**Kick-off: two-arm swing take-out robot for injection moulding presses**

Our customer rents out presses and automation. It needs a swing-arm take-out robot for three-plate moulds: one arm removes the part, the other the runner. Units run around the clock, move between shops and are set by people who have never seen them. We plan 400 a year, as a mid-priced product.

**Work**
- Part up to 2 kg, runner up to 0.5 kg; vertical stroke 650 mm.
- Grip points at least 430 mm (part) and 390 mm (runner) below the platen's top. Raised fingertips stand at least 140 mm above it.
- The part is approached towards the fixed platen, over at least 100 mm. The runner is approached away from it, over at least 80 mm. The two picks lie 160 to 175 mm apart.
- Swing-out to either side of the press, adjustable at least from 70 to 80 degrees. The part makes a quarter turn about its grip line on the way.
- Full cycle under 5 s.

**Fit**
- The fixed platen has six M10 holes in two rows 155 mm apart. In each row they lie 20, 62 and 92 mm behind the mould-side edge.
- At most 1,500 mm above the platen, because of the crane, and at most 55 kg.
- For mould changes it turns aside without unbolting, and then overhangs the platen's edge by no more than 20 mm.
- Shop air is 0.49 MPa and can reach 0.8 MPa. Mains is 220 V single phase. Press signals follow Euromap 12.

**Safety and handling**
- At a stop, or when the air fails, no arm may fall and no part may be dropped.
- The press may close only when the arms are clear.
- Every setting is made with ordinary hand tools.
- The air is warm and carries oil mist and dust.

Processes and suppliers are open.

**Design reasoning**

## What the mould and the renter ask

Each axis needs only two positions per job, but the setter must be able to move them. The hard cases are:

- a hand that jams in the mould at full depth while it is pushed sideways;
- both arms far out on the frame;
- a stop with an arm halfway down.

## Choices that fix the layout

| Question | Chosen | Rejected, and why |
|---|---|---|
| Drive | Air cylinders between adjustable stops | Servo axes: six motors and drives for two positions each |
| 650 mm lift | One 900 mm beam; its top reaches 1,330 mm | Two-stage telescope: about 325 mm lower, which the 1,500 mm limit doesn't need, for a second guide and a belt |
| Swing setting | Cylinder pin in an arc-shaped crank slot | Straight slot: moving the pin would also move the home position |
| Approach guides | Both carriages on one pair of rods | Separate frames: a second pair of rods and more weight on the swing shaft |

## One frame, two carriages

Two 20 mm rods, 154 mm apart, run from a root bracket to an end plate. Side beams close the frame. Each carriage is 128 mm long. With a 20 mm and a 12 mm stop between them, the picks can be 128 + 20 + 12 = 160 mm apart. The bridge has 247 mm of setting travel and the rear clamp 4 mm; full strokes of 120 and 90 mm leave 41 mm, so the picks open to 201 mm. Set fully forward, the product cylinder projects 212 mm past the end plate.

The ball bushings are the tight spot. They sit 76 mm between centres. A jammed hand loads each with 154 N × 1.02 m / (2 × 0.076 m) = 1,033 N. The weight adds 11.5 kg × 9.81 / 4 = 28 N, so a steady jam stays within the static rating of 1,370 N. The blow when a moving carriage is caught, 11.5 kg × (0.5 m/s)² / 2 = 1.4 J, is still to be worked out. Carriages 18 mm shorter would put 1,382 N on a bushing, just past that rating, and would only serve moulds whose picks lie closer than the brief asks. The approach absorbers end short of the bushings' sleeves, so the two stops between the carriages reach in to them with 9 mm noses.

## Swinging the overhang

With all clamps set forward, the estimated masses bend the shaft at the front bearing by (11.5 kg × 0.54 m + 9.6 × 0.38 + 7 × 0.34) × 9.81 = 120 N m. On 25 mm diameter that is 78 MPa before the notch effect. I use quenched and tempered 42CrMo4 with a 1 mm shoulder radius, in two 6205 bearings.

The swing cylinder has a 50 mm bore. The slot's arc has a radius of 290 mm about the cylinder's lower pivot, so the retracted cylinder always meets the same home position. The other half of the slot swings the frame to the other side.

- **Coming home from 90 degrees:** the rod side pulls 863 N on a 75 mm lever, 65 N m. The raised beams, rails and lift cylinders lie above the axis and need about 2 × 3.5 kg × 9.81 × 0.32 m = 22 N m.
- **60 degree swing:** the pin stands 123 mm from the axis, so torque peaks at 962 N × 0.123 m = 118 N m. On the 22 mm crank seat that is 56 MPa in torsion, before keyway and groove. The shaft's fatigue strength, with its notches and the lifts' braking, has yet to be calculated.

## Lifting, turning and gripping

| Axis | Needed | Available at 0.49 MPa, without friction |
|---|---|---|
| Lift, 25 mm bore | 7 kg × 9.81 = 69 N | 202 N upward |
| Approach, 20 mm bore | Carriage friction and acceleration | 154 N out, 129 N back |
| Part's quarter turn | 1.37 N m just balances 2 kg with its centre 70 mm off the axis | 154 N × 9 mm = 1.39 N m |
| Jaw | See below | About 88 N at the notch |

Each beam carries a 15 mm profile rail through two blocks 100 mm apart. A double-ended absorber with 50 mm stroke takes both ends of the lift and keeps 1 mm in reserve at the solid stops.

A rack piston turns the product hand. The runner hand hangs on a plain post.

In each gripper a cone spreads two rollers and shuts the jaws. Full lift force can accelerate the arm at (202 − 69) / 7 = 19 m/s², so a 2 kg part pulls 2 × (19 + 9.8) = 58 N. Friction at 0.2 gives only 2 × 88 × 0.2 = 35 N. The jaws therefore have serrations and a 3 mm V-notch that locks round the sprue, and the lift has flow controls. Even without friction, the notch's 45 degree flanks hold about 2 × 88 × 40 / (40 + 7.5) = 148 N; the 7.5 mm is there because the pull also turns the fingers about their pivots.

## Materials and processes at 400 a year

| Pieces | Material | Process and what it asks |
|---|---|---|
| Foot, column, root bracket, carriages | A356 | Sand cast: at least 1.2° draft, about 2 mm stock on milled faces. Iron would weigh 2.6 times as much |
| Crank | Ductile iron | Sand cast; its overhung pin twists the slotted rim |
| Side and arm beams | 6063-T6 | Extruded; the arm's tube duct and screw ports come with the section |
| End plate, clamps, arm plates, wrist housing, gripper bodies | 6061-T6 | Milled from two sides where possible |
| Swing shaft, rack and wedge pistons, pinion, fingers | 42CrMo4 | Turned or milled as sold; cone hardened |
| Guide rods | Hardened shaft steel | Cut; tapped in the soft core |
| Pivot pins, rollers | C45 | Turned; rollers hardened |
| Bushes in swivel and wrist | Phosphor bronze | Turned |
| Boxes and panels | DC01 | Laser cut; boxes and valve panel bent |
| Chain shelves and flags, lock brackets | S355 | Laser cut, shelves bent |
| Swivel disc, gripper cheeks | S235 | Laser cut, holes finished in a jig |

Cylinders, absorbers, rails, bushings, valves, drag chains, switches and the 24 V supply are bought.

## Stopping without dropping anything

Swing, lifts and approaches have exhaust-centre valves behind a dump valve, with double pilot checks. A stop cuts the valve supply and traps the air in the cylinders. Spring-extended pins shoot under raised arms. The gripper valves are bistable and fed ahead of the dump valve through a check valve, so they stay shut. The arm-up and swung-out switches work the mould-area-free relays directly, and the permit to close lies behind those contacts.

## Tubes that follow three motions

Two corrugated conduits loop from the valve box to the carriages, long enough for a swing to either side. From there, drag chains of 25 links take gripper and wrist tubes and the grip sensor's lead to the beams, which shield them down to about 50 mm above the arm's end plate.

## Assembly and depot service

The shaft goes into the column, then the cylinder, crank and root bracket with its rods. The carriages are built aside and slid on from the front between their clamps; end plate and side beams close the frame. In service, the same front end comes off to reach the bushings. A lid opens the valve box with the conduits in place.

## Check against the brief

The model that follows still lacks the rail clamps, the shaft brake, the spring-shut jaws, the second switches, the sealed control box, the setting scales, the press lead and the pendant that this list calls for. They hold up its release.

- **Payload:** lift force met, 202 N against 69 N; grip on a 2 kg part to be tested.
- **Stroke 650 mm:** met; the depth stop then sits 3 mm below the beam's top.
- **Grip depth:** met, 483 mm for the part and 433 mm for the runner, 53 and 43 mm beyond the minimum.
- **Raised fingertips:** met, 159 mm at the lower hand against 140 mm.
- **Approach and picks:** met, 120 and 90 mm for the 100 and 80 asked; 160 to 201 mm apart. The 160 mm needs minus tolerances on carriages and stops.
- **Swing and quarter turn:** met, 60 to 90 degrees to either side, which spans the 70 to 80; 90 degrees at the hand. A 2 kg part must have its centre well within 70 mm of the grip line, where the wrist only just balances it. The customer must still tell us how far off its parts lie; more needs a larger rack piston.
- **Cycle under 5 s:** to be tested. Planned speeds give 1.0 s lifting, 0.5 s approaching, 0.2 s gripping and 1.4 s swinging: 3.1 s without valve delays, cushioning or an outward stroke to set the parts down.
- **Height:** met, 1,330 of 1,500 mm. **Mass:** estimated at 45 to 50 kg without the rail clamps and the shaft brake, for which 5 kg of the 55 may be all that is left; their masses are to be added up first, and the robot is to be weighed with them.
- **Platen holes:** met, two rows 155 mm apart with holes 20, 62 and 92 mm behind the edge.
- **Turning aside:** met. The outermost flow control lies 148.5 mm from the swivel axis and the edge 140 mm, so 8.5 mm overhangs, of 20 allowed.
- **Supplies:** met. The regulator takes 0.8 MPa and is to be set and locked at 0.49 MPa. The power supply takes 220 V single phase.
- **Press signals:** partly met. The Euromap 12 signals end at a 16-pin socket. Neither the lead from there to the press's own plug nor the hand pendant, a separate unit, is in the model yet, and the lead's pin list is still to be drawn up.
- **Stop and air failure:** not met; holding time to be tested. A lift at full speed may run on by about 70 mm. An arm halted midway rests on trapped air, and leakage would let it sink; a frame halted in mid-swing would tip outwards in the same way. The grip also depends on trapped air if the supply fails. Each arm therefore needs a spring-applied clamp on its rail and the swing shaft a spring-applied brake, and the jaws must be shut by a spring and opened by air on a larger piston. Today's 88 N at the notch takes 88 × 40 / 26 × 2 × tan 26° = 132 N on the cone, and opening presses the spring 12 mm further, so the present 154 N of air leaves too little for friction. That spring has to be sized for the 2 kg part and may lengthen the gripper, which has 19 mm to spare above the platen. Whether a clamp fits the 39 mm of rail between the blocks is to be checked before the carriage patterns are made. The brake's torque and its place on the shaft are to be worked out too.
- **Press closes only when clear:** not met when a switch fails. In normal work the hard-wired permit sees to it, but a switch that fails closed could still give it, so the circuit's safety level is to be assessed. Each of these switches needs a second one, and the permit must drop when the two disagree; that takes more inputs. The places of these switches, their leads and the circuit that compares them are to be worked out.
- **Hand tools:** met. Clamps, stops and swing pin are set with levers, hex keys and spanners. Scales for first-time setters are missing from the model and must be added.
- **Round-the-clock use in oil mist and dust:** bushings have wipers and the box has a dust filter; life to be tested. Oil mist passes that mesh, so the box must be sealed and its warming then worked out.
- **Mid-range price:** not costed; castings and bought parts need quotes before release.

In a jam the bushings depend on the regulator. At 0.49 MPa they carry 1,061 N of their 1,370 N; at 0.8 MPa a jam would put 251 N × 1.02 / 0.152 = 1,684 N on a bushing, well past its rating. The regulator therefore has a key-locked knob. The renter's depot is to lock it at 0.49 MPa and keep the key, if it agrees; we have yet to ask.

design.py (build123d, millimetres) builds the pieces and their assembly, and ends with product, the parts list, where each made piece names the folder of its shop programs. Its other words: bodies: what moves as one, the first standing still; joins: how the copies of a body hold; joints: a tree, each at 0 in the pose drawn; stops: copies that meet at the end of a range; loops: pins that close a linkage; couples: gears, screws, belts and cables; followers: pushed along until they touch; springs: their two ends; cables: drawn only; order: each copy with the way it comes from, and how far; show: about six seconds of the product at work; stands: false if it is held, hung or bolted down; mounted: what a wall, door or bench holds; edge: stands at a table's edge; part_of: the larger machine; yearly: how many are made in a year; spec: the ratings, loads, sizes and flows of such a product; drives: what moves each axis; tools: tool points with their payload. Part 1 of 5:

FILE: design.py
"""Twin-arm pneumatic swing take-out robot for an injection moulding press, 650 mm stroke.

Sizes count from the platen under the swivel axis; the kick frame points to -x. The robot stands as it is
shipped: the depth stops are slid down and carry the arms, and the kick clamps are pushed together.
"""
import math
from collections import namedtuple
from functools import cache

from build123d import *


X, Y, Z = Vector(1, 0, 0), Vector(0, 1, 0), Vector(0, 0, 1)
SIDES = (-1, 1)
CUT = Mode.SUBTRACT

# ---------------------------------------------------------------- sizes

DRAFT, STOCK, LEAD_IN, SLIT = 1.2, 2, 0.5, 2
PRESS, DOWEL_PRESS, BUSH_PRESS = 0.02, 0.03, 0.07  # interference on the diameter
CLINCH_D = 5.4  # the hole for a self-clinching nut M4
COARSE = {3: 0.5, 4: 0.7, 5: 0.8, 6: 1, 8: 1.25, 10: 1.5, 12: 1.75, 16: 2}
PORT_D, PORT_PITCH = 9.7, 0.907  # G1/8
BIG_PORT_D, BIG_PORT_PITCH = 13.2, 1.337  # G1/4

# Foot and swivel; the sole mates with the platen's six M10 holes
SOLE_FRONT, SOLE_KNEE, SOLE_BACK, SOLE_HALF, SOLE_TOP, BOLT_SEAT = -138, -32, 36, 92.5, 16.5, 14
BOLT_XS, BOLT_Y, BOLT_L = (-120, -78, -48), 77.5, 30
NECK = [(10, -91, 28, 54, 12), (97, -78, 40, 62, 55)]  # z, front, back, half width, front corner radius
NECK_WALL = 10
FLANGE_R, FLANGE_FLAT, FLANGE_T = 88, 80, 14
FOOT_TOP, DISC_T = 108, 8
COLUMN_BASE = FOOT_TOP + DISC_T
DECK, FOOT_BOSS_D, RATCHET_SEAT, RATCHET_WASHER, THRUST_H, RATCHET_H = 95.5, 48, 73, 3, 4, 22
BUSH_D, BUSH_BORE, BUSH_SEAT = 30, 22, 28  # its seats in foot and column hold the overhang while the clamp is eased
BUSH_L, STUD_SEAT = 2 * BUSH_SEAT + DISC_T, COLUMN_BASE + BUSH_SEAT + 1
STUD_L, STUD_IN, STUD_THREAD = 100, 20, 38  # DIN 939 M16
DISC_WINDOW = (44, 45, 225, 36)  # radius, first and last angle, width
INDEX_R, INDEX_D, SWIVEL = 73, 6, 90
LIMIT_R, LIMIT_D, LIMIT_L, LIMIT_IN = 48, 10, 30, 24
DISC_SCREWS = [(-25, -70), (-25, 70)]

# Column and swing shaft
AXIS_Z, COLUMN_X, COLUMN_Y, WEB = 540, 56, 58, 8
RECESS_X, RECESS_LOW, RECESS_HIGH = 42, 136, 482
HEAD_FRONT, HEAD_BACK, HEAD_BOSS_D, HEAD_REAR_D = -65, 80, 86, 110
BROW_X, BROW_R, BROW_DROP = -27, 60, 5  # the step across the head: its place, radius, and centre below the axis
BEARING_BORE, BEARING_D, BEARING_W, BEARING_CORNER = 25, 52, 15, 1  # 6205
CHAMBER_FRONT, CHAMBER_BACK, CHAMBER_R, CHAMBER_CORNER = -42, 57, 50, 32
BOSS_X, BOSS_LOW, BOSS_MID, BOSS_HIGH, LOOM_Z, LOOM_D = 37, 191, 325, 498, 362, 22
SHAFT_FRONT, SHAFT_COLLAR, SHAFT_THREAD_END, SHAFT_BACK = -112, -68, 94, 165
ROOT_SEAT, CRANK_SEAT, SHAFT_PITCH = 35, 22, 1.5

# Swing drive: the crank's slot is an arc about the cylinder's lower pivot
PIVOT_Z, PIVOT_BOSS_R, SLOT_R, SLOT_HALF, SLOT_W, RIM_W = 168, 15, 290, 22, 12.4, 34
PIVOT_ROOT_R, PIVOT_BLEND = 18, 10  # the pivot boss widens to its root and blends into the column's back
CRANK_X, CRANK_HUB, CRANK_RIM, CRANK_LUG, CRANK_SCREW_SEAT = 152, 26, 12, 21, 16
CRANK_CLIP_SEAT = (21, CRANK_X - CRANK_HUB / 2 - 1.3, CRANK_X - CRANK_HUB / 2)  # DIN 471: diameter, from, to
KEYS = [(-90, 10, 8, 32, ROOT_SEAT / 2 - 5), (CRANK_X, 6, 6, 22, CRANK_SEAT / 2 - 3.5)]  # DIN 6885: x, width, height, length, floor
KEY_TURNS = (0, 180)  # each key lies opposite the slit of its hub
PIN_AT_60, PIN_AT_90, SWING = 16, 6.5, 90  # degrees along the slot for a swing of 60 and of 90
PIN_D, PIN_THREAD, PIN_COLLAR, PIN_JOURNAL, PIN_END, PIN_AF = 14, 30, 18.8, 19.4, 4, 24
SWING_X = CRANK_X - CRANK_RIM / 2 - PIN_COLLAR - PIN_JOURNAL / 2
PIVOT_FACE = SWING_X - PIN_JOURNAL / 2 - PIN_COLLAR

# Kick frame
FRAME_FRONT, FRAME_BACK, FRAME_HALF, FRAME_H = -730, -60, 127, 52
BEAM_LIP, BEAM_WALL, END_T, END_LIP = 12, 3, 18, 4
BEAM_CROWN, CROWN_HALF, BEAM_SEAT_D = 1, 14, 11  # the raised land along each side beam, and the screws' seats in it
TENON_Y = FRAME_HALF - BEAM_WALL
BEAM_SCREW_XS, BEAM_SCREW_Z = (-719, -98, -68), 16
GUIDE_Y, GUIDE_D, GUIDE_FRONT, GUIDE_BACK = 77, 20, -717, -84
ROOT_FACE, ROOT_SCREW_SEAT, ROOT_LUG = -100, -72, 14
CLAMP_T, RUNNER_STOP_T, CLAMP_HALF_H, CLAMP_TIP, LEVER_Y = 20, 12, 20, 103, 94
TONGUE_Y, TONGUE_HALF = 121, FRAME_H / 2 - BEAM_WALL - 1  # the tongues of the two stops run in the near side beam
BRIDGE_X, MIDDLE_X, ANCHOR_X = -465, -287, -124  # front faces
RUNNER_STOP_X = MIDDLE_X + CLAMP_T
KICKS = (120, 90)
KICK_BODY, KICK_D, KICK_NOSE, KICK_ROD, NOSE_SCREW_X = 220, 25, 12, 40, 5
RUNNER_Y, RUNNER_Z, BUFFER_Z, BUFFER_STROKE = -104, -62, -36, 10
BUFFER_TIP, STOP_NOSE_D = 55, 14  # a pressed plunger's tip, from the carriage's middle, and the nose that reaches in to it
RESERVE = 1  # the stroke that a shock absorber has left when its axis is at the solid stop

# Carriages, about the arm's centre line at the height of the guides
ROLES, HANDS, ARM_XS = ("product", "runner"), ("product hand", "runner arm"), (-351, -191)
CARRIAGE_FRONT, CARRIAGE_PAD, CARRIAGE_TOP, CARRIAGE_BOTTOM, CARRIAGE_SIDE = -49, -53, 78, -76, 60
SLEEVE_HALF, BUSHING_D, BUSHING_L, SPACER_L, SPACER_D, SPACER_BORE = 64, 32, 42, 34, 31.8, 25  # LM20UU
BUSHING_END = BUSHING_L + SPACER_L / 2
BLOCK_SEAT, BLOCK_Z, BLOCK_GRID, SEAT_HALF = -40.5, 50, 26, 18  # HGH15CA
LIFT_Y, LIFT_D, LIFT_SEAT, LIFT_BODY, STROKE = -44, 28, -56, 728, 650
DAMPER_X, DAMPER_Y, DAMPER_LOW, DAMPER_HIGH, DAMPER_STROKE, CAP_H = -6, 42, -92, 75, 50, 17
REST_AT, REST_H = (-19, 29), 16  # the rest pin that the depth stop lands on
REST_TOP = DAMPER_HIGH + CAP_H + RESERVE
CLIP_SCREW_Z, CLIP_Z, CLIP_BORE, CLIP_T = 27, 42.5, 18, 1.2  # keeps the runner carriage's tubes out of the product chain's way
CLIP_X = CARRIAGE_FRONT - CLIP_T - CLIP_BORE / 2
HANGER_X, HANGER_T, HANGER_SCREWS = 36, 10, [(-54, -65), (-38, -65)]
LUG_FRONT, LUG_BACK, BRACKET_XS, BRACKET_Z = -27, 19, (-21, 11), 65
THROTTLE_SCREWS = [(36, 60), (52, 60)]
LOCK_X, LOCK_Z, LOCK_T, LOCK_STROKE, SENSOR_X, SENSOR_Z = -14, -125.5, 4, 10, 14, -115
TIE_ZS, TIE_GAP, LIFT_TUBE_X = range(89, 540, 108), 10, -24

# Arms, about the centre line at the top of the end plate
BEAM_X, BEAM_Y, ARM_L, RAIL, RAIL_PITCH, PORT_Y = 12.5, 15, 900, 15, 60, 10.5
RAIL_FACE = -BEAM_X - RAIL
RAIL_ZS = range(RAIL_PITCH // 2, ARM_L, RAIL_PITCH)
WAIST_X, WAIST_W, WAIST_DEPTH = -20, 5, 1.5
RIB_TIP = RAIL / 2 - WAIST_DEPTH + 0.3
PLATE_T, PLATE_RAISED = 10, 430
STOP_FRONT, STOP_HEEL, STOP_BACK, STOP_HALF, STOP_H, STOP_SCREW_X, STOP_SCREW_ZS = -46, 2, -14.5, 17, 44, -33, (11, 33)
STOP_CHAMFER = 3
FLAG_T, FLAG_SCREWS = 2.5, [(-8.5, 712), (-8.5, 776)]
TUBE_IN_Z, TUBE_OUT_Z, DUCT_WALL = 660, 50, 3  # where the tubes enter and leave the beam
WINDOW = (20, 44, 5)  # width, length and corner radius of the tubes' windows in beam and shelf

# Drag chains: 25 links of 30.5, which bend 36 degrees each
LINK, LINKS, LINK_BEND, LINK_HALF_W, LINK_HALF_H = 30.5, 25, 36, 24.5, 11.5
CHAIN_X, CHAIN_Z, ANCHOR_BASE, ANCHOR_HOLE_X, ANCHOR_HOLE_Z = 40.5, 155, 15, 9, 23
CHAIN_Y = LINK / math.sin(math.radians(LINK_BEND / 2))
LEVELS = (3, 4)  # how far each arm hangs below its top, in chain pitches
DROPS = [level * LINK for level in LEVELS]
CHAIN_END_Z = AXIS_Z + CHAIN_Z + 17 * LINK - PLATE_RAISED
SHELF_Z, SHELF_T, GUARD_T, GUARD_H, CONDUIT_Y, CONDUIT_D = 117, 3, 2, 152, 143, 34

# Wrist, from the underside of the arm's end plate
WRIST_FRONT, WRIST_BACK, WRIST_HALF, WRIST_H, COVER_T, COVER_GRID = -31, 17, 34, 52, 5, 24
WRIST_SCREWS = [(x, y) for x in (-16, 10) for y in (-22, 22)]
WRIST_GROOVES, WRIST_GROOVE, WRIST_NOTCH = (-22, -29, -36, -43), (1, 3), (7, 36, 10)  # heights; depth and width; depth, width and height
MODULE, TEETH, FACE_W, BACKLASH, FIRST_TOOTH = 1, 18, 12, 0.08, 15
PITCH_R = MODULE * TEETH / 2
RACK_X, RACK_Z, RACK_HALF, RACK_HEAD, RACK_GAPS = -14, -32, 25.9, 16.5, 8
RACK_SCREW_L, RACK_SCREW_PLAY = 20, 0.05
RACK_TRAVEL = math.pi * PITCH_R / 2
BORE_D, PISTON_D, SEAL_ROOT, SEAL_W = 20, 19.7, 16.7, 2.65
BAND_D, BAND_ROOT, BAND_W, BAND_GROOVE = 19.92, 17, 3, 3.15  # the guide rings keep the steel pistons off their hard anodised bores
BUMPER_D, BUMPER_L, BUMPER_IN = 12, 4, 3
SPINDLE_D, SPINDLE_FLAT, SPINDLE_IN = 12, -4.5, 13
WRIST_BUSH_D, WRIST_BUSH_L, WRIST_SLEEVE_D = 18, 7, 23
GEAR_ROOM_D, GEAR_ROOM_LOW, GEAR_ROOM_HIGH = 21, -43, -21

# Grippers, from the top of the body
MOUNT_H, MOUNT_STEP, MOUNT_GAPS = 26, 14, (WRIST_H + 2, 4)
GRIP_X, GRIP_Y, GRIP_L, TONGUE_END, CHEEK_T = 13, 17.5, 75, -88, 3
MOUNT_SCREWS = [(x, y) for x in (-9, 9) for y in (-13.3, 13.3)]
CAP_SCREW_Y, CAP_SCREW_Z, CHEEK_SCREW_Y, CHEEK_SCREW_Z = 10, 19, 12.5, -81
PLUG_L, WEDGE_TOP, WEDGE_HEAD, SPRING_SEAT, WEDGE_D, WEDGE_ANGLE = 8, -18, -28, -62, 15, 26
ROD_BUSH_D, ROD_BUSH_L, GRIP_CHAMFER, SPARE_HOLES = 17, 12, 2, [(-13, z) for z in (-34, -44, -54)]
GRIP_PORT_Z, GRIP_SENSOR_X, GRIP_SENSOR_Z, BORE_TOP, PLUG_STEP = -13, -9, -45, -16.5, 1
FINGER_Y, FINGER_Z, FINGER_W, FINGER_L, FINGER_OPEN, REST_PIN_Z = 7.5, -133, 19.6, 48, 13, -121
ROLLER_AT, ROLLER_D, ROLLER_W, FORK_W, FORK_FLOOR = (2.8, 26), 7, 8, 8.4, 21
POCKET_Z, POCKET_FLOOR, POCKET_D = -11, -1.5, 7.5
NOTCH_Z, NOTCH = 8 - FINGER_L, 3  # the V that takes the sprue, and its depth
SERRATION_ZS, SERRATION_XS = [2.5 * k - FINGER_L for k in (1, *range(6, 11))], (-5, 0, 5)
SERRATION = (0.8, 2)  # depth and width of the grooves

# Control box and valve box
PANEL_T, BOX_T, BOX_R = 2, 1.2, 3
BOX_HALF, BOX_FACE, BOX_LOW, BOX_HIGH = 50, -116, 201, 488
PANEL_FACE = -COLUMN_Y - PANEL_T
ROCKER_AT, BUZZER_AT, BUZZER_EAR, BUTTON_AT, VENT_AT = (-12, 452), (26, 453), (-13, 17), (31, 408), (-10, 405)
VENT_PITCH, VENT_D, VENT_GRID, VENT_FILTER_T = 10, 4, 40, 5
INLET_Y, INLET_ZS, INLET_DS = -96, (222, 250, 278, 306), (12, 12, 12, 20)  # mains gland, fuse, pendant and press sockets in the rear wall
ROCKER_DEPTH, ROCKER_TABS = 38, [(x, y) for y in (10, -4) for x in (-5.5, 5.5)]  # with the receptacles on: live and neutral in, then out
BOARD_W, BOARD_H, BOARD_T, BOARD_Z, STANDOFF_L = 88, 144, 1.6, 278, 10
SENSORS = ("product up", "runner up", "swung out", "swung in", "product held", "runner held", "air")
PLUGS = {"supply": (0, 66), "stop": (13.5, 66), "buzzer": (27, 66), "valves": (20, 43), "press": (-12, -65), "pendant": (14, -27),
         **{name: (11.5 * (n - 3), 56) for n, name in enumerate(SENSORS)}}
BOARD_HOLES = [(x, y) for x in (-39.5, 39.5) for y in (-67.5, 0, 67.5)]
SUPPLY_X, SUPPLY_Z = -5, 393  # below the mains switch and beside the stop button, whose terminals reach past its top
SUPPLY_SCREWS = [(SUPPLY_X + s * 32, SUPPLY_Z) for s in SIDES]
LOOM_AT, PANEL_EARTH, BOX_EARTH = (26, 452), (-34, -COLUMN_Y, 474), (BOX_HALF, INLET_Y, 352)
HOOD_FRONT, HOOD_KNEE, HOOD_BACK, HOOD_LOW, HOOD_TOP, HOOD_FACE, HOOD_SLOPE = -52, 36, 86, 310, 618, 160, 30
HOOD_SHOULDER = HOOD_TOP - (HOOD_BACK - HOOD_KNEE) * math.tan(math.radians(HOOD_SLOPE))
HOOD_SCREW_Y, HOOD_SCREW_ZS = 71, (335, 470)
ISLAND_Z, ISLAND_HALF, VALVE_PITCH, VALVES = 465, 80, 16, 8
ISLAND_SCREWS = [(x, ISLAND_Z + z) for x in (-20, 20) for z in (-74, 74)]
SWITCH_AT, LEAD_AT, LEAD_HOLE = (16, 78), (-18, 88), 6
HOSE_WAY_AT, HOSE_WAY = (22, 100), (68, 24, 10)  # in the hood's floor
HATCH, LID, LID_SCREWS = (-40, 74, 346, 569), (-46, 80, 330, 585), [(x, z) for x in (-30, 64) for z in (337, 578)]


# ---------------------------------------------------------------- holes

Bore = namedtuple("Bore", "kind at way d depth through pitch")


def holes(kind, spots, way, d, depth, through=False, pitch=None):
    """Like holes that enter at spots and run along way. Kinds: drill, flat (flat floor), fit (H7), tap, sink, groove."""
    return [Bore(kind, Vector(at), way, d, depth, through, pitch or COARSE.get(d)) for at in spots]


def clear(spots, way, d, depth):
    return holes("drill", spots, way, d, depth, True)


def grid(a, b, pitch):
    return [(a + i * pitch / 2, b + j * pitch / 2) for i in SIDES for j in SIDES]


def polar(r, angle):
    return r * math.cos(math.radians(angle)), r * math.sin(math.radians(angle))


def on_slot(angle):
    """The y and z of a place in the crank's slot, from the swing axis."""
    y, z = polar(SLOT_R, 90 + angle)
    return y, z + PIVOT_Z - AXIS_Z


def clamp_holes(side, through=True, thickness=CLAMP_T, screw=8):
    """A guide rod's seat and the thread across its slit."""
    y = side * LEVER_Y
    return (holes("fit", [(0, side * GUIDE_Y, 0)], X, GUIDE_D + 0.05, thickness, True)
            + holes("flat", [(thickness / 2, y, CLAMP_HALF_H)], -Z, screw + 0.5, CLAMP_HALF_H)
            + holes("tap", [(thickness / 2, y, 0)], -Z, screw, CLAMP_HALF_H, through))


BLOCK_SCREWS = [spot for s in SIDES for spot in grid(0, s * BLOCK_Z, BLOCK_GRID)]
BEAM_SCREWS = [(x, s * BEAM_SCREW_Z) for x in BEAM_SCREW_XS for s in SIDES]
COVER_SCREWS = grid(RACK_X, RACK_Z, COVER_GRID)
LOCK_SCREWS = grid(LOCK_X, LOCK_Z, 24)[1:3]
ROOT_SCREW, CRANK_SCREW = (-90, -ROOT_LUG, -41), (CRANK_X, -CRANK_SCREW_SEAT, 35)
STOP_BOLT_HOLE = holes("tap", [(0, -GUIDE_Y, BUFFER_Z)], X, 8, CLAMP_T, True)

HOLES = {
    "Foot": clear([(x, s * BOLT_Y, 0) for x in BOLT_XS for s in SIDES], Z, 11, SOLE_TOP)
    + holes("flat", [(BOLT_XS[0], s * BOLT_Y, SOLE_TOP) for s in SIDES], -Z, 20, SOLE_TOP - BOLT_SEAT)
    + holes("flat", [(0, 0, RATCHET_SEAT - 3)], Z, 36, 3)
    + clear([(0, 0, FOOT_TOP)], -Z, 17.5, FOOT_TOP - RATCHET_SEAT)
    + holes("fit", [(0, 0, FOOT_TOP)], -Z, BUSH_D, BUSH_SEAT)
    + holes("tap", [(*at, FOOT_TOP) for at in DISC_SCREWS], -Z, 6, FLANGE_T, True),
    "Swivel disc": clear([(*polar(INDEX_R, 180 - a), DISC_T) for a in (0, SWIVEL)], -Z, INDEX_D + 0.5, DISC_T)
    + clear([(*at, DISC_T) for at in DISC_SCREWS], -Z, 6.6, DISC_T)
    + holes("sink", [(*at, DISC_T) for at in DISC_SCREWS], -Z, 14.4, 7.2),
    "Column": holes("fit", [(0, 0, COLUMN_BASE)], Z, BUSH_D, STUD_SEAT - COLUMN_BASE)
    + holes("tap", [(0, 0, STUD_SEAT)], Z, 16, STUD_IN + 3)
    + holes("tap", [(-INDEX_R, 0, COLUMN_BASE)], Z, 12, FLANGE_T + 2, True, 1.5)
    + holes("fit", [(LIMIT_R, 0, COLUMN_BASE)], Z, LIMIT_D - DOWEL_PRESS, LIMIT_IN)
    + holes("fit", [(HEAD_BACK, 0, AXIS_Z)], -X, BEARING_D - PRESS, HEAD_BACK - HEAD_FRONT, True)
    + holes("groove", [(HEAD_BACK - BEARING_W, 0, AXIS_Z)], -X, 55, 2.15)
    + holes("groove", [(HEAD_FRONT + BEARING_W, 0, AXIS_Z)], X, 55, 2.15)
    + holes("sink", [(HEAD_FRONT, 0, AXIS_Z)], X, BEARING_D + 2 * LEAD_IN, 1)
    + holes("tap", [(PIVOT_FACE, 0, PIVOT_Z)], -X, 12, PIN_THREAD + 3)
    + [h for e in SIDES for h in holes("tap", [(s * BOSS_X, e * COLUMN_Y, z) for z in (BOSS_LOW, BOSS_MID, BOSS_HIGH) for s in SIDES], Y * -e, 5, 12)]
    + clear([(x, COLUMN_Y, z) for x, z in ISLAND_SCREWS[1::2]], -Y, 9, COLUMN_Y - CHAMBER_R + 1)  # clears the valve panel's nuts
    + clear([(0, -WEB / 2, LOOM_Z)], Y, LOOM_D + 4, WEB),  # the grommets in the two panels hold the leads clear of its edge
    "Crank": holes("fit", [(CRANK_X - CRANK_HUB / 2, 0, 0)], X, CRANK_SEAT, CRANK_HUB, True)
    + holes("flat", [Vector(CRANK_SCREW) - Y * (CRANK_LUG - CRANK_SCREW_SEAT)], Y, 14, CRANK_LUG - CRANK_SCREW_SEAT)
    + holes("flat", [CRANK_SCREW], Y, 8.5, CRANK_SCREW_SEAT)
    + holes("tap", [Vector(CRANK_SCREW) + Y * CRANK_SCREW_SEAT], Y, 8, CRANK_LUG, True),
    "Root bracket": holes("fit", [(SHAFT_FRONT, 0, 0)], X, ROOT_SEAT, SHAFT_COLLAR - SHAFT_FRONT, True)
    + holes("sink", [(SHAFT_COLLAR, 0, 0)], -X, ROOT_SEAT + 2, 1.5)
    + holes("fit", [(ROOT_FACE, s * GUIDE_Y, 0) for s in SIDES], X, GUIDE_D, GUIDE_BACK - ROOT_FACE)
    + clear([(GUIDE_BACK, s * GUIDE_Y, 0) for s in SIDES], X, 9, 14)
    + holes("flat", [(ROOT_SCREW_SEAT + STOCK, s * GUIDE_Y, 0) for s in SIDES], -X, 16, STOCK)
    + holes("flat", [Vector(ROOT_SCREW) - Y * 5], Y, 15, 5)
    + holes("flat", [ROOT_SCREW], Y, 8.5, ROOT_LUG)
    + holes("tap", [Vector(ROOT_SCREW) + Y * ROOT_LUG], Y, 8, ROOT_LUG + STOCK, True)
    + [h for s in SIDES for h in holes("tap", [(x, s * TENON_Y, z) for x, z in BEAM_SCREWS[2:]], Y * -s, 6, 20, True)],
    "End plate": holes("fit", [(FRAME_FRONT + END_T, s * GUIDE_Y, 0) for s in SIDES], -X, GUIDE_D, FRAME_FRONT + END_T - GUIDE_FRONT)
    + clear([(FRAME_FRONT, s * GUIDE_Y, 0) for s in SIDES], X, 9, GUIDE_FRONT - FRAME_FRONT)
    + holes("flat", [(FRAME_FRONT, s * GUIDE_Y, 0) for s in SIDES], X, 17, 9)
    + [h for s in SIDES for h in holes("tap", [(x, s * TENON_Y, z) for x, z in BEAM_SCREWS[:2]], Y * -s, 6, 15)],
    "Side beam": clear([(x, FRAME_HALF, z) for x, z in BEAM_SCREWS], -Y, 6.4, BEAM_WALL)
    + holes("flat", [(x, FRAME_HALF + BEAM_CROWN, z) for x, z in BEAM_SCREWS], -Y, BEAM_SEAT_D, BEAM_CROWN),
    "Guide rod": holes("tap", [(0, 0, 0)], Z, 8, 19) + holes("tap", [(0, 0, GUIDE_BACK - GUIDE_FRONT)], -Z, 8, 19),
    "Kick bridge": clamp_holes(-1) + clamp_holes(1) + STOP_BOLT_HOLE + holes("tap", [(0, 0, 0)], X, 22, CLAMP_T, True, 1.5)
    + holes("tap", [(NOSE_SCREW_X, 0, -CLAMP_HALF_H)], Z, 5, 10, True),
    "Middle stop": clamp_holes(-1),
    "Runner stop": clamp_holes(-1, thickness=RUNNER_STOP_T, screw=6),
    "Kick anchor": clamp_holes(-1, False) + STOP_BOLT_HOLE + holes("tap", [(0, RUNNER_Y, RUNNER_Z)], X, 8, CLAMP_T, True),
    "Carriage": holes("fit", [(SLEEVE_HALF, s * GUIDE_Y, 0) for s in SIDES], -X, BUSHING_D, 2 * SLEEVE_HALF, True)
    + [h for e in SIDES for h in holes("groove", [(e * (BUSHING_END + 1.3), s * GUIDE_Y, 0) for s in SIDES], X * -e, 33.7, 1.3)]
    + holes("sink", [(-SLEEVE_HALF, s * GUIDE_Y, 0) for s in SIDES], X, BUSHING_D + 2 * LEAD_IN, 1)
    + clear([(CARRIAGE_FRONT, *at) for at in BLOCK_SCREWS], X, 4.5, BLOCK_SEAT - CARRIAGE_FRONT)
    + holes("flat", [(CARRIAGE_FRONT, *at) for at in BLOCK_SCREWS], X, 8, 4.5)
    + holes("tap", [(CARRIAGE_PAD, 0, 0)], X, 8, BLOCK_SEAT - CARRIAGE_PAD, True)
    + holes("tap", [(CARRIAGE_FRONT, 0, CLIP_SCREW_Z)], X, 4, BLOCK_SEAT - CARRIAGE_FRONT, True)
    + holes("flat", [(*REST_AT, CARRIAGE_TOP + 1)], -Z, 12, CARRIAGE_TOP + 1 - REST_TOP + REST_H)
    + holes("tap", [(*REST_AT, REST_TOP - REST_H)], -Z, 6, 12)
    + holes("tap", [(-12, -GUIDE_Y, BUFFER_Z)], X, 14, 24, True, 1.5)
    + holes("tap", [(LUG_FRONT, *at) for at in THROTTLE_SCREWS], X, 3, 7)
    + holes("tap", [(HANGER_X, *at) for at in HANGER_SCREWS], -X, 6, 12)
    + holes("flat", [(0, LIFT_Y, CARRIAGE_TOP + 1)], -Z, LIFT_D + 0.5, CARRIAGE_TOP + 1 - LIFT_SEAT)
    + clear([(DAMPER_X, DAMPER_Y, CARRIAGE_TOP + 1)], -Z, 21, CARRIAGE_TOP + 11)
    + holes("tap", [(0, LIFT_Y, CARRIAGE_BOTTOM)], Z, 22, LIFT_SEAT - CARRIAGE_BOTTOM, True, 1.5)
    + holes("tap", [(DAMPER_X, DAMPER_Y, CARRIAGE_BOTTOM)], Z, 20, 22, True, 1.5)
    + holes("tap", [(x, CARRIAGE_SIDE, s * BRACKET_Z) for x in BRACKET_XS for s in SIDES], -Y, 5, 11)
    + holes("tap", [(s * 8, LIFT_Y - 20, BRACKET_Z) for s in SIDES], Y, 5, 11, True),
    "Cylinder hanger": clear([(HANGER_X, *at) for at in HANGER_SCREWS], X, 6.6, HANGER_T)
    + holes("tap", [(HANGER_X, RUNNER_Y, RUNNER_Z)], X, 22, HANGER_T, True, 1.5)
    + holes("tap", [(HANGER_X + NOSE_SCREW_X, RUNNER_Y, RUNNER_Z - 18)], Z, 5, 8, True),
    "Lock bracket": holes("tap", [(x, CARRIAGE_SIDE, z) for x, z in LOCK_SCREWS], Y, 4, LOCK_T, True)
    + holes("tap", [(SENSOR_X, CARRIAGE_SIDE, SENSOR_Z)], Y, 8, LOCK_T, True, 1),
    "Chain guard": clear([(CHAIN_X + s * ANCHOR_HOLE_X, CHAIN_Y + ANCHOR_BASE, CHAIN_Z - ANCHOR_HOLE_Z) for s in SIDES], Y, CLINCH_D, GUARD_T),
    "Chain flag": clear([(CHAIN_X + s * ANCHOR_HOLE_X, -BEAM_Y, CHAIN_END_Z - ANCHOR_HOLE_Z) for s in SIDES], -Y, CLINCH_D, FLAG_T),
    "Arm beam": holes("tap", [(-BEAM_X, 0, z) for z in RAIL_ZS], X, 4, 8, True)
    + holes("tap", [(x, -BEAM_Y, z) for x, z in FLAG_SCREWS], Y, 4, 9)
    + holes("tap", [(0, s * PORT_Y, 0) for s in SIDES], Z, 5, 18),
    "Arm plate": clear([(0, s * PORT_Y, 0) for s in SIDES], -Z, 5.5, PLATE_T)
    + holes("flat", [(0, s * PORT_Y, -PLATE_T) for s in SIDES], Z, 9.5, 5.5)
    + clear([(0, LIFT_Y, 0)], -Z, 10.5, PLATE_T)
    + clear([(*at, 0) for at in WRIST_SCREWS], -Z, 4.5, PLATE_T),
    "Runner post": holes("tap", [(*at, -MOUNT_GAPS[1]) for at in WRIST_SCREWS], Z, 4, MOUNT_GAPS[1], True),
    "Depth stop": holes("tap", [(STOP_SCREW_X, SLIT / 2, z) for z in STOP_SCREW_ZS], Y, 6, STOP_HALF - SLIT / 2, True),
    "Stop jaw": clear([(STOP_SCREW_X, -STOP_HALF, z) for z in STOP_SCREW_ZS], Y, 6.6, STOP_HALF - SLIT / 2)
    + holes("flat", [(STOP_SCREW_X, -STOP_HALF, z) for z in STOP_SCREW_ZS], Y, 11, 6),
    "Wrist housing": holes("fit", [(RACK_X, -WRIST_HALF + 1.5, RACK_Z)], Y, BORE_D, 2 * WRIST_HALF - 1.5, True)
    + holes("sink", [(RACK_X, WRIST_HALF - 1.5, RACK_Z)], -Y, BORE_D + 2 * LEAD_IN, 1)
    + [h for s in SIDES for h in holes("flat", [(RACK_X, s * WRIST_HALF, RACK_Z)], Y * -s, 25, 1.5)
       + holes("tap", [(x, s * WRIST_HALF, z) for x, z in COVER_SCREWS], Y * -s, 4, 9)]
    + holes("fit", [(0, 0, 0)], -Z, WRIST_SLEEVE_D, -GEAR_ROOM_HIGH)
    + holes("flat", [(0, 0, GEAR_ROOM_HIGH)], -Z, GEAR_ROOM_D, GEAR_ROOM_HIGH - GEAR_ROOM_LOW)
    + holes("fit", [(0, 0, GEAR_ROOM_LOW)], -Z, WRIST_BUSH_D, WRIST_BUSH_L)
    + clear([(0, 0, 0)], -Z, 14, WRIST_H)
    + holes("tap", [(WRIST_FRONT, 0, RACK_Z)], X, 8, 8, True)  # the screw in it backs the rack opposite the mesh
    + holes("tap", [(*at, 0) for at in WRIST_SCREWS], -Z, 4, 12),
    "Wrist cover": clear([(*at, COVER_T) for at in grid(0, 0, COVER_GRID)], -Z, 4.5, COVER_T)
    + holes("tap", [(0, 0, COVER_T)], -Z, 5, COVER_T, True),
    "Gripper mount": holes("fit", [(0, 0, MOUNT_H)], -Z, SPINDLE_D, MOUNT_STEP)
    + clear([(*at, 0) for at in MOUNT_SCREWS], Z, 3.4, 8)
    + holes("flat", [(*at, MOUNT_H) for at in MOUNT_SCREWS], -Z, 6.2, MOUNT_H - 8)
    + holes("tap", [(SPINDLE_FLAT + 0.5, s * CAP_SCREW_Y, CAP_SCREW_Z) for s in SIDES], X, 4, 7.2),
    "Mount cap": clear([(-GRIP_X, s * CAP_SCREW_Y, CAP_SCREW_Z) for s in SIDES], X, 4.5, GRIP_X + SPINDLE_FLAT)
    + holes("flat", [(-GRIP_X, s * CAP_SCREW_Y, CAP_SCREW_Z) for s in SIDES], X, 8, 3),
    "Gripper body": holes("flat", [(0, 0, 0)], -Z, 23, 1.5)
    + holes("fit", [(0, 0, -1.5)], -Z, BORE_D + PLUG_STEP, -BORE_TOP - 1.5)  # wider, so that the piston's seal passes the port unharmed
    + holes("fit", [(0, 0, BORE_TOP)], -Z, BORE_D, BORE_TOP - SPRING_SEAT)
    + holes("fit", [(0, 0, SPRING_SEAT)], -Z, ROD_BUSH_D - PRESS, ROD_BUSH_L)
    + clear([(0, 0, SPRING_SEAT - ROD_BUSH_L)], -Z, WEDGE_D + 0.5, SPRING_SEAT - ROD_BUSH_L - TONGUE_END)
    + holes("tap", [(-GRIP_X, *at) for at in SPARE_HOLES], X, 3, 5)
    + holes("tap", [(*at, 0) for at in MOUNT_SCREWS], -Z, 3, 9)
    + holes("tap", [(CHEEK_T - GRIP_X, s * CHEEK_SCREW_Y, CHEEK_SCREW_Z) for s in SIDES], X, 3, 2 * (GRIP_X - CHEEK_T), True)
    + holes("tap", [(0, GRIP_Y, GRIP_PORT_Z)], -Y, 5, 8, True)
    + clear([(0, GRIP_Y, SPRING_SEAT + 5)], -Y, 2.5, 8)  # vents the spring chamber
    + holes("tap", [(GRIP_SENSOR_X, GRIP_Y, GRIP_SENSOR_Z)], -Y, 3, 6),
    "Gripper cheek": holes("fit", [(CHEEK_T, s * FINGER_Y, FINGER_Z) for s in SIDES] + [(CHEEK_T, 0, REST_PIN_Z)], -X, 4 - DOWEL_PRESS, CHEEK_T, True)
    + clear([(CHEEK_T, s * CHEEK_SCREW_Y, CHEEK_SCREW_Z) for s in SIDES], -X, 3.4, CHEEK_T),
    "Finger": holes("fit", [(FINGER_W / 2, 0, 0)], -X, 4.1, FINGER_W, True)
    + holes("fit", [(FINGER_W / 2, *ROLLER_AT)], -X, 3 - PRESS, FINGER_W, True)
    + holes("flat", [(0, -FINGER_Y, POCKET_Z)], Y, POCKET_D, FINGER_Y + POCKET_FLOOR),
    "Control box": clear([BOX_EARTH], -X, 4, BOX_T),
    "Control panel": clear([(x, PANEL_FACE, z) for x, z in SUPPLY_SCREWS], Y, CLINCH_D, PANEL_T) + clear([PANEL_EARTH], -Y, 4, PANEL_T)
    + clear([(x, PANEL_FACE, BOARD_Z + z) for x, z in BOARD_HOLES], Y, 4.2, PANEL_T),
    "Valve panel": clear([(x, COLUMN_Y + PANEL_T, z) for x, z in ISLAND_SCREWS], -Y, CLINCH_D, PANEL_T)
    + clear([(HOOD_FRONT + BOX_T, HOOD_SCREW_Y, z) for z in HOOD_SCREW_ZS], X, CLINCH_D, PANEL_T)
    + clear([(HOOD_BACK - BOX_T, HOOD_SCREW_Y, z) for z in HOOD_SCREW_ZS], -X, CLINCH_D, PANEL_T),
    "Valve hood": clear([(x, HOOD_FACE, z) for x, z in LID_SCREWS], -Y, CLINCH_D, BOX_T),
}


def tap_drill(hole):
    """Diameter and full-diameter depth of the drill under a thread."""
    return round(hole.d - hole.pitch + 0.01, 1), hole.depth + (0 if hole.through else 2 * hole.pitch)


def point(d):
    """Length of a 118 degree drill point."""
    return d / 2 / math.tan(math.radians(59))


def lead_in(hole):
    return LEAD_IN if hole.d > 6 else 0.3


def hole_profile(hole):
    """The (radius, depth) corners of what a hole takes away."""
    r, depth = hole.d / 2, hole.depth
    if hole.kind == "sink":
        return [(r, 0), (r - depth, depth)]
    if hole.kind == "fit":
        return [(r + lead_in(hole), 0), (r, lead_in(hole)), (r, depth)]
    if hole.kind == "tap" and not hole.through:
        core, deep = tap_drill(hole)
        return [(r, 0), (r, depth), (core / 2, depth), (core / 2, deep), (0, deep + point(core))]
    return [(r, 0), (r, depth)]


def cut_holes(piece):
    add([turned(hole_profile(h), h.at, h.way, Mode.PRIVATE) for h in HOLES[piece]], mode=CUT)


# ---------------------------------------------------------------- features

def outline(corners, plane=Plane.XY):
    """A sketch through corners (u, v), or (u, v, radius) where they are rounded."""
    if sum(a[0] * b[1] - a[1] * b[0] for a, b in zip(corners, corners[1:] + corners[:1])) < 0:
        corners = corners[::-1]
    with BuildSketch(plane) as sketch:
        Polygon(*[c[:2] for c in corners], align=None)
        for u, v, radius in (c for c in corners if len(c) == 3 and c[2]):
            fillet(sketch.vertices().sort_by_distance((u, v, 0))[0], radius)
    return sketch.sketch


def oblong(u0, u1, v0, v1, radius=0):
    return [(u0, v0, radius), (u1, v0, radius), (u1, v1, radius), (u0, v1, radius)]


def window(u, v, size, grow=0):
    wide, long, radius = size
    return oblong(u - wide / 2 - grow, u + wide / 2 + grow, v - long / 2 - grow, v + long / 2 + grow, radius + grow)


def mirrored(half):
    """The corners of an outline that is symmetric about u = 0, from those of its right half."""
    return half + [(-c[0], *c[1:]) for c in half[::-1] if c[0]]


def disc(u, v, d, plane):
    with BuildSketch(plane) as sketch:
        with Locations((u, v)):
            Circle(d / 2)
    return sketch.sketch


def prism(corners, plane, length, mode=Mode.ADD):
    return extrude(outline(corners, plane), amount=length, dir=plane.z_dir, mode=mode)


def block(x0, x1, y0, y1, z0, z1, mode=Mode.ADD):
    with Locations(((x0 + x1) / 2, (y0 + y1) / 2, (z0 + z1) / 2)):
        Box(abs(x1 - x0), abs(y1 - y0), abs(z1 - z0), mode=mode)


def turned(profile, at=(0, 0, 0), way=Z, mode=Mode.ADD):
    """A body of revolution through (radius, length) corners, from at along way."""
    axes = Plane(at, z_dir=way)
    corners = list(dict.fromkeys([(0, profile[0][1]), *profile, (0, profile[-1][1])]))
    return revolve(outline(corners, Plane(at, axes.x_dir, -axes.y_dir)), Axis(at, way), mode=mode)


def rod(d, start, end, at=(0, 0, 0), way=Z, mode=Mode.ADD):
    turned([(d / 2, start), (d / 2, end)], at, way, mode)


def hexagon(af, start, end, mode=Mode.ADD):
    prism([polar(af / math.sqrt(3), a) for a in range(0, 360, 60)], Plane.XY.offset(start), end - start, mode)


def across(y):
    """The XZ plane at y; it faces -y."""
    return Plane.XZ.offset(-y)


def lean(reach):
    return reach * math.tan(math.radians(DRAFT))


def drafted(sketch, back, forth, taper=DRAFT, mode=Mode.ADD):
    """A sketch on the parting plane, drawn out with draft to both sides."""
    for amount in (-back, forth):
        extrude(sketch, amount=amount, taper=taper, mode=mode)


def blend(part, radius, where=lambda middle: True):
    """Fillets the inside corners of a casting."""
    normals = {}
    for face in part.faces():
        for edge in face.edges():
            if where(edge @ 0.5):
                normals.setdefault(edge, []).append(face.normal_at(edge @ 0.5))
    fillet([edge for edge, (a, *b) in normals.items()
            if b and a.dot(b[0]) < 0.9 and part.solid().is_inside(edge @ 0.5 + (a - b[0]).normalized() * 0.2)], radius)


def ridged(low, high, way):
    """All that lies between low and high along way, with draft from the parting at y = 0."""
    far = 700
    corners = mirrored([(0, low), (120, low + lean(120)), (120, high - lean(120)), (0, high)])
    return prism(corners, Plane((0, 0, 0), Y, Y.cross(way)).offset(-far), 2 * far, Mode.PRIVATE)


def bend(plane, start, end, t, radius, angle=90):
    """Bends sheet that lies on plane, left of the edge from start to end. Gives the next leg's plane, with x from end to start."""
    a, b, up = plane.from_local_coords(start), plane.from_local_coords(end), plane.z_dir
    along = (a - b).normalized()
    centre = b + up * (radius + t if angle > 0 else -radius)
    hinge = along * math.copysign(1, angle)
    revolve(Face(Wire.make_polygon([a, b, b + up * t, a + up * t])), Axis(centre, hinge), abs(angle))
    turn = Axis((0, 0, 0), hinge)
    return Plane(centre + (b - centre).rotate(turn, abs(angle)), along, up.rotate(turn, abs(angle)))


def tray(corners, plane, depths):
    """A sheet tray: its floor through corners (anticlockwise), a wall of that flat depth on each edge. Gives each wall's plane and width."""
    prism(corners, plane, BOX_T)
    walls, relief, gap = [], 1.5, 0.2
    edges = list(zip(corners, corners[1:] + corners[:1]))
    ways = [(Vector(b) - Vector(a)).normalized() for a, b in edges]
    wings = [relief - gap + BOX_R * math.tan(math.radians(ways[n - 1].get_angle(way) / 2)) for n, way in enumerate(ways)]  # close the corners
    for n, ((a, b), depth) in enumerate(zip(edges, depths)):
        wall, width = bend(plane, Vector(a) + ways[n] * relief, Vector(b) - ways[n] * relief, BOX_T, BOX_R), math.dist(a, b) - 2 * relief
        left, right = -wings[(n + 1) % len(edges)], width + wings[n]
        prism([(0, 0), (width, 0), (width, 1), (right, 1), (right, depth - 1), (width, depth - 1), (width, depth),
               (0, depth), (0, depth - 1), (left, depth - 1), (left, 1), (0, 1)], wall, BOX_T)
        walls.append((wall, width))
    return walls


# ---------------------------------------------------------------- pedestal

def swivel_plan(grow=0):
    with BuildSketch() as plan:
        Circle(FLANGE_R + grow)
        Rectangle(4 * FLANGE_R, 2 * (FLANGE_FLAT + grow), mode=Mode.INTERSECT)
    return plan.sketch


def swivel_flange(low, high):
    add(extrude(swivel_plan(), amount=AXIS_Z, mode=Mode.PRIVATE) & ridged(low, high, Z))


def ridge_plan(front, back, half, front_r, back_r):
    """A plan with draft from y = 0 on its front and back."""
    nose, tail = front + lean(half), back - lean(half)
    return [(front, 0), (nose, -half, front_r), (tail, -half, back_r), (back, 0), (tail, half, back_r), (nose, half, front_r)]


@cache
def foot_core():
    """The room in the neck, open below and behind for the ratchet lever"""
    with BuildPart() as core:
        loft([outline(ridge_plan(front + NECK_WALL - grow, 125, half - NECK_WALL, max(r - NECK_WALL, 5), 5), Plane.XY.offset(z))
              for (_, front, _, half, r), z, grow in zip(NECK, (-30, 100), (11, 0))], ruled=True)
        add(ridged(-28, DECK, Z), mode=Mode.INTERSECT)
        fillet([edge for edge in core.edges() if edge.bounding_box().min.Z > 90 and abs(edge.center().Y) > 1], 4)
        r = FOOT_BOSS_D / 2
        boss = turned([(r, RATCHET_SEAT - 1.5, 3), (r + 1, DECK + 0.5, 4), (r + 7, DECK + 0.5), (r + 7, FOOT_TOP)], mode=Mode.PRIVATE)
        add(boss, mode=CUT)
    return core.part


@cache
def foot_form():
    with BuildPart() as form:
        half = [(SOLE_FRONT + lean(SOLE_HALF), SOLE_HALF, 10), (SOLE_KNEE, SOLE_HALF, 10), (SOLE_BACK - lean(60), 60, 6)]
        prism([(SOLE_FRONT, 0), *half, (SOLE_BACK, 0), *[(x, -y, r) for x, y, r in half[::-1]]], Plane.XY.offset(-10), 40)
        add(ridged(-2 * STOCK, SOLE_TOP, Z), mode=Mode.INTERSECT)
        loft([outline(ridge_plan(front, back, half, r, 4), Plane.XY.offset(z)) for z, front, back, half, r in NECK], ruled=True)
        swivel_flange(FOOT_TOP - FLANGE_T - 1, FOOT_TOP + 2 * STOCK)
        split(bisect_by=Plane.XZ, keep=Keep.BOTTOM)
        blend(form.part, 4)
        mirror(about=Plane.XZ)
    return form.part


def make_foot():
    with BuildPart() as foot:
        add(foot_form())
        add(foot_core(), mode=CUT)
        block(-200, 200, -200, 200, 0, FOOT_TOP, Mode.INTERSECT)
        cut_holes("Foot")
    return foot.part


def make_swivel_disc():
    with BuildPart() as plate:
        extrude(swivel_plan(1), amount=DISC_T)
        with BuildSketch():
            Circle(BUSH_D / 2 + 0.3)
            SlotArc(Edge.make_circle(LIMIT_R, start_angle=-SWIVEL, end_angle=0), LIMIT_D + 1)  # limits the swivel
            radius, first, last, width = DISC_WINDOW
            SlotArc(Edge.make_circle(radius, start_angle=first, end_angle=last), width)  # holds grease
        extrude(amount=DISC_T, mode=CUT)
        cut_holes("Swivel disc")
    return plate.part


SWIVEL_BUSH = [(BUSH_D / 2 - 0.5, 0), ((BUSH_D + BUSH_PRESS) / 2, 0.5), ((BUSH_D + BUSH_PRESS) / 2, BUSH_SEAT + 1),
               (BUSH_D / 2 - 0.03, BUSH_SEAT + 2), (BUSH_D / 2 - 0.03, BUSH_L - 1), (BUSH_D / 2 - 1, BUSH_L)]


def make_swivel_bush():
    with BuildPart() as bush:
        turned(SWIVEL_BUSH)
        rod(BUSH_BORE, 0, BUSH_L, mode=CUT)
    return bush.part


@cache
def column_core():
    """The chamber between the bearing seats follows the head, round above and square below"""
    with BuildPart() as core:
        section = ridge_plan(-CHAMBER_R, CHAMBER_R, CHAMBER_R, CHAMBER_CORNER, CHAMBER_R)
        prism(section, Plane((CHAMBER_BACK, 0, AXIS_Z), Z, -X), CHAMBER_BACK - CHAMBER_FRONT)
        fillet(core.faces().filter_by(Axis.X).edges(), 10)
        rod(44, -112, HEAD_BACK + 47, (0, 0, AXIS_Z), X)
        blend(core.part, 4)
        add(ridged(-110, HEAD_BACK + 45, X), mode=Mode.INTERSECT)
    return core.part


@cache
def column_form():
    plan = ridge_plan(-COLUMN_X, COLUMN_X, COLUMN_Y, 10, 10)
    with BuildPart() as form:
        prism(plan, Plane.XY.offset(COLUMN_BASE + 5), AXIS_Z - COLUMN_BASE - 5)
        revolve(outline([plan[0], *plan[3:]], Plane.XY.offset(AXIS_Z)), Axis((0, 0, AXIS_Z), X), 180)
        for s in SIDES:  # an H section: a recess in each side
            floor = outline(oblong(2 - RECESS_X, RECESS_X - 2, RECESS_LOW, RECESS_HIGH, 10), across(s * WEB / 2))
            recess = extrude(floor, amount=-s * COLUMN_Y, taper=-2, mode=Mode.PRIVATE)
            add(recess.fillet(4, recess.faces().sort_by_distance(floor.center())[0].edges()), mode=CUT)
        for x, z in [(s * BOSS_X, z) for s in SIDES for z in (BOSS_LOW, BOSS_MID)]:
            turned([(7.5, -COLUMN_Y), (9, 0), (7.5, COLUMN_Y)], (x, 0, z), Y)
        turned([(31, COLUMN_BASE + 5), (31, RECESS_LOW - 3), (23, RECESS_LOW + 1, 6), (18, PIVOT_Z + 14, 8)])  # takes the swivel's bush and stud
        root = COLUMN_X - 1
        boss = turned([(PIVOT_BOSS_R, 0), (PIVOT_BOSS_R, RECESS_X), (PIVOT_ROOT_R + PIVOT_BLEND, root), (PIVOT_ROOT_R, root, PIVOT_BLEND),
                       (PIVOT_BOSS_R, PIVOT_FACE + 5)], (0, 0, PIVOT_Z), X, Mode.PRIVATE)
        add(boss & ridged(-10, PIVOT_FACE + STOCK, X))
        boss = turned([(HEAD_BOSS_D / 2, HEAD_FRONT - 5), (HEAD_BOSS_D / 2, 0), (HEAD_REAR_D / 2, 0), (HEAD_REAR_D / 2, HEAD_BACK + 5, 12)],
                      (0, 0, AXIS_Z), X, Mode.PRIVATE)
        add(boss & ridged(HEAD_FRONT - 3, HEAD_BACK + 3, X))
        swivel_flange(COLUMN_BASE - 2 * STOCK, COLUMN_BASE + FLANGE_T + 1)
        blend(form.part, 4, lambda middle: middle.Z < RECESS_LOW - 4)
        blend(form.part, 4, lambda middle: middle.Z > RECESS_HIGH + 4)
        brow = [(HEAD_FRONT, BROW_R), (BROW_X, BROW_R, 3), (BROW_X + 8, BROW_R + 8), (HEAD_FRONT, BROW_R + 8)]
        revolve(outline(brow, Plane.XY.offset(AXIS_Z - BROW_DROP)), Axis((0, 0, AXIS_Z - BROW_DROP), X), 180, mode=CUT)
    return form.part


def make_column():
    with BuildPart() as column:
        add(column_form())
        add(column_core(), mode=CUT)
        block(-100, 100, -100, 100, COLUMN_BASE - 10, COLUMN_BASE, CUT)
        rod(100, HEAD_FRONT - 10, HEAD_FRONT, (0, 0, AXIS_Z), X, CUT)
        rod(HEAD_REAR_D, HEAD_BACK, HEAD_BACK + 10, (0, 0, AXIS_Z), X, CUT)
        rod(3 * PIVOT_BOSS_R, PIVOT_FACE, PIVOT_FACE + 10, (0, 0, PIVOT_Z), X, CUT)
        cut_holes("Column")
    return column.part

SWING_SHAFT = [(ROOT_SEAT / 2 - 1, SHAFT_FRONT), (ROOT_SEAT / 2 - 0.01, SHAFT_FRONT + 1), (ROOT_SEAT / 2 - 0.01, SHAFT_COLLAR),
               (20, SHAFT_COLLAR), (20, HEAD_FRONT - 1), (16, HEAD_FRONT - 1), (16, HEAD_FRONT),
               (BEARING_BORE / 2 + 0.005, HEAD_FRONT, BEARING_CORNER), (BEARING_BORE / 2 + 0.005, HEAD_FRONT + BEARING_W + 1),
               (BEARING_BORE / 2, HEAD_FRONT + BEARING_W + 3), (BEARING_BORE / 2, SHAFT_THREAD_END - 1.5),
               (CRANK_SEAT / 2 - 0.01, SHAFT_THREAD_END), (CRANK_SEAT / 2 - 0.01, SHAFT_BACK - 1), (CRANK_SEAT / 2 - 1, SHAFT_BACK)]
SHAFT_HOLLOW_D, SHAFT_HOLLOW_L = 20, 25


def key_plan(x, width, length, z):
    with BuildSketch(Plane.XY.offset(z)) as plan:
        with Locations((x, 0)):
            SlotOverall(length, width)
    return plan.sketch


def make_swing_shaft():
    with BuildPart() as shaft:
        turned(SWING_SHAFT, way=X)
        r = SHAFT_HOLLOW_D / 2
        turned([(r, 0), (r, SHAFT_HOLLOW_L), (0, SHAFT_HOLLOW_L + point(2 * r))], (SHAFT_FRONT, 0, 0), X, CUT)
        groove(*CRANK_CLIP_SEAT, way=X)
        for (x, width, height, length, floor), turn in zip(KEYS, KEY_TURNS):
            extrude(Rot(turn, 0, 0) * key_plan(x, width, length, floor), amount=height, mode=CUT)
    return shaft.part


def keyway_top(key):
    return key[4] + key[2] + 0.3


def slot_plan(width, x):
    arc = Edge.make_three_point_arc(*[on_slot(a) for a in (-SLOT_HALF, 0, SLOT_HALF)])
    with BuildSketch(Plane.YZ.offset(x)) as plan:
        SlotArc(arc, width)
    return plan.sketch


@cache
def crank_form():
    parting = Plane.YZ.offset(CRANK_X)
    with BuildPart() as form:
        drafted(outline(mirrored([(0, -84), (92, -96), (92, -84), (32, -58, 40), (21, 0)]), parting), 5, 5)
        drafted(outline(mirrored([(20, -57, 5), (8, -33, 5)]), parting), 6, 6, -2, CUT)
        drafted(slot_plan(RIM_W, CRANK_X), CRANK_RIM / 2 + STOCK, CRANK_RIM / 2 + STOCK)
        drafted(disc(0, 0, 50, parting), CRANK_HUB / 2 + STOCK, CRANK_HUB / 2 + STOCK)
        drafted(outline(oblong(-CRANK_LUG, CRANK_LUG, 0, 47, 3), parting), 11, 11)
        blend(form.part, 2.5)
    return form.part


def make_crank():
    with BuildPart() as crank:
        add(crank_form())
        for s in SIDES:
            block(CRANK_X + s * CRANK_HUB / 2, CRANK_X + s * 30, -40, 40, -40, 40, CUT)
            block(CRANK_X + s * CRANK_RIM / 2, CRANK_X + s * 30, -140, 140, -140, -50, CUT)
        extrude(slot_plan(SLOT_W, CRANK_X), amount=CRANK_RIM, both=True, mode=CUT)
        block(HEAD_BACK, SHAFT_BACK, -SLIT / 2, SLIT / 2, 0, 60, CUT)
        block(HEAD_BACK, SHAFT_BACK, -KEYS[1][1] / 2, KEYS[1][1] / 2, 0, -keyway_top(KEYS[1]), CUT)
        cut_holes("Crank")
    return crank.part


PIN_GROOVE = PIN_COLLAR + PIN_JOURNAL
PIN_TAIL = [(4.8, -PIN_THREAD), (6, 1.2 - PIN_THREAD), (6, 0)]
PIN_NOSE = [(PIN_D / 2 - 0.03, PIN_COLLAR), (PIN_D / 2 - 0.03, PIN_GROOVE + PIN_END - 0.8), (PIN_D / 2 - 0.8, PIN_GROOVE + PIN_END)]
PIN_RELIEF, PIN_CLIP_SEAT = (9.4, -3, 0), (10, PIN_GROOVE, PIN_GROOVE + 1.25)  # diameter, from, to


def groove(d, start, end, at=(0, 0, 0), way=Z):
    axes = Plane(at, z_dir=way)
    revolve(outline(oblong(d / 2, d, start, end), Plane(at, axes.x_dir, -axes.y_dir)), Axis(at, way), mode=CUT)


def make_pivot_pin():
    with BuildPart() as pin:
        turned(PIN_TAIL + PIN_NOSE)
        groove(*PIN_RELIEF)
        groove(*PIN_CLIP_SEAT)
        hexagon(PIN_AF, 0, PIN_COLLAR)
    return pin.part


# ---------------------------------------------------------------- kick frame, about the swing axis

@cache
def root_form():
    parting = Plane.YZ.offset(GUIDE_BACK)
    with BuildPart() as form:
        drafted(outline(mirrored([(0, -22), (112, -14), (112, 14), (0, 22)]), parting), 10, 10)
        drafted(disc(0, 0, 64, parting), GUIDE_BACK - SHAFT_FRONT + STOCK, SHAFT_COLLAR - GUIDE_BACK + STOCK)
        drafted(outline(oblong(-ROOT_LUG - STOCK, ROOT_LUG + STOCK, -52, 0, 4), parting), 22, 12)
        for s in SIDES:
            drafted(disc(s * GUIDE_Y, 0, 40, parting), GUIDE_BACK - ROOT_FACE + STOCK, ROOT_SCREW_SEAT - GUIDE_BACK + STOCK)
            drafted(outline(oblong(s * 107, s * (TENON_Y + STOCK), -22, 22, 2), parting), 22, FRAME_BACK - GUIDE_BACK)
        blend(form.part, 2.5)
    return form.part
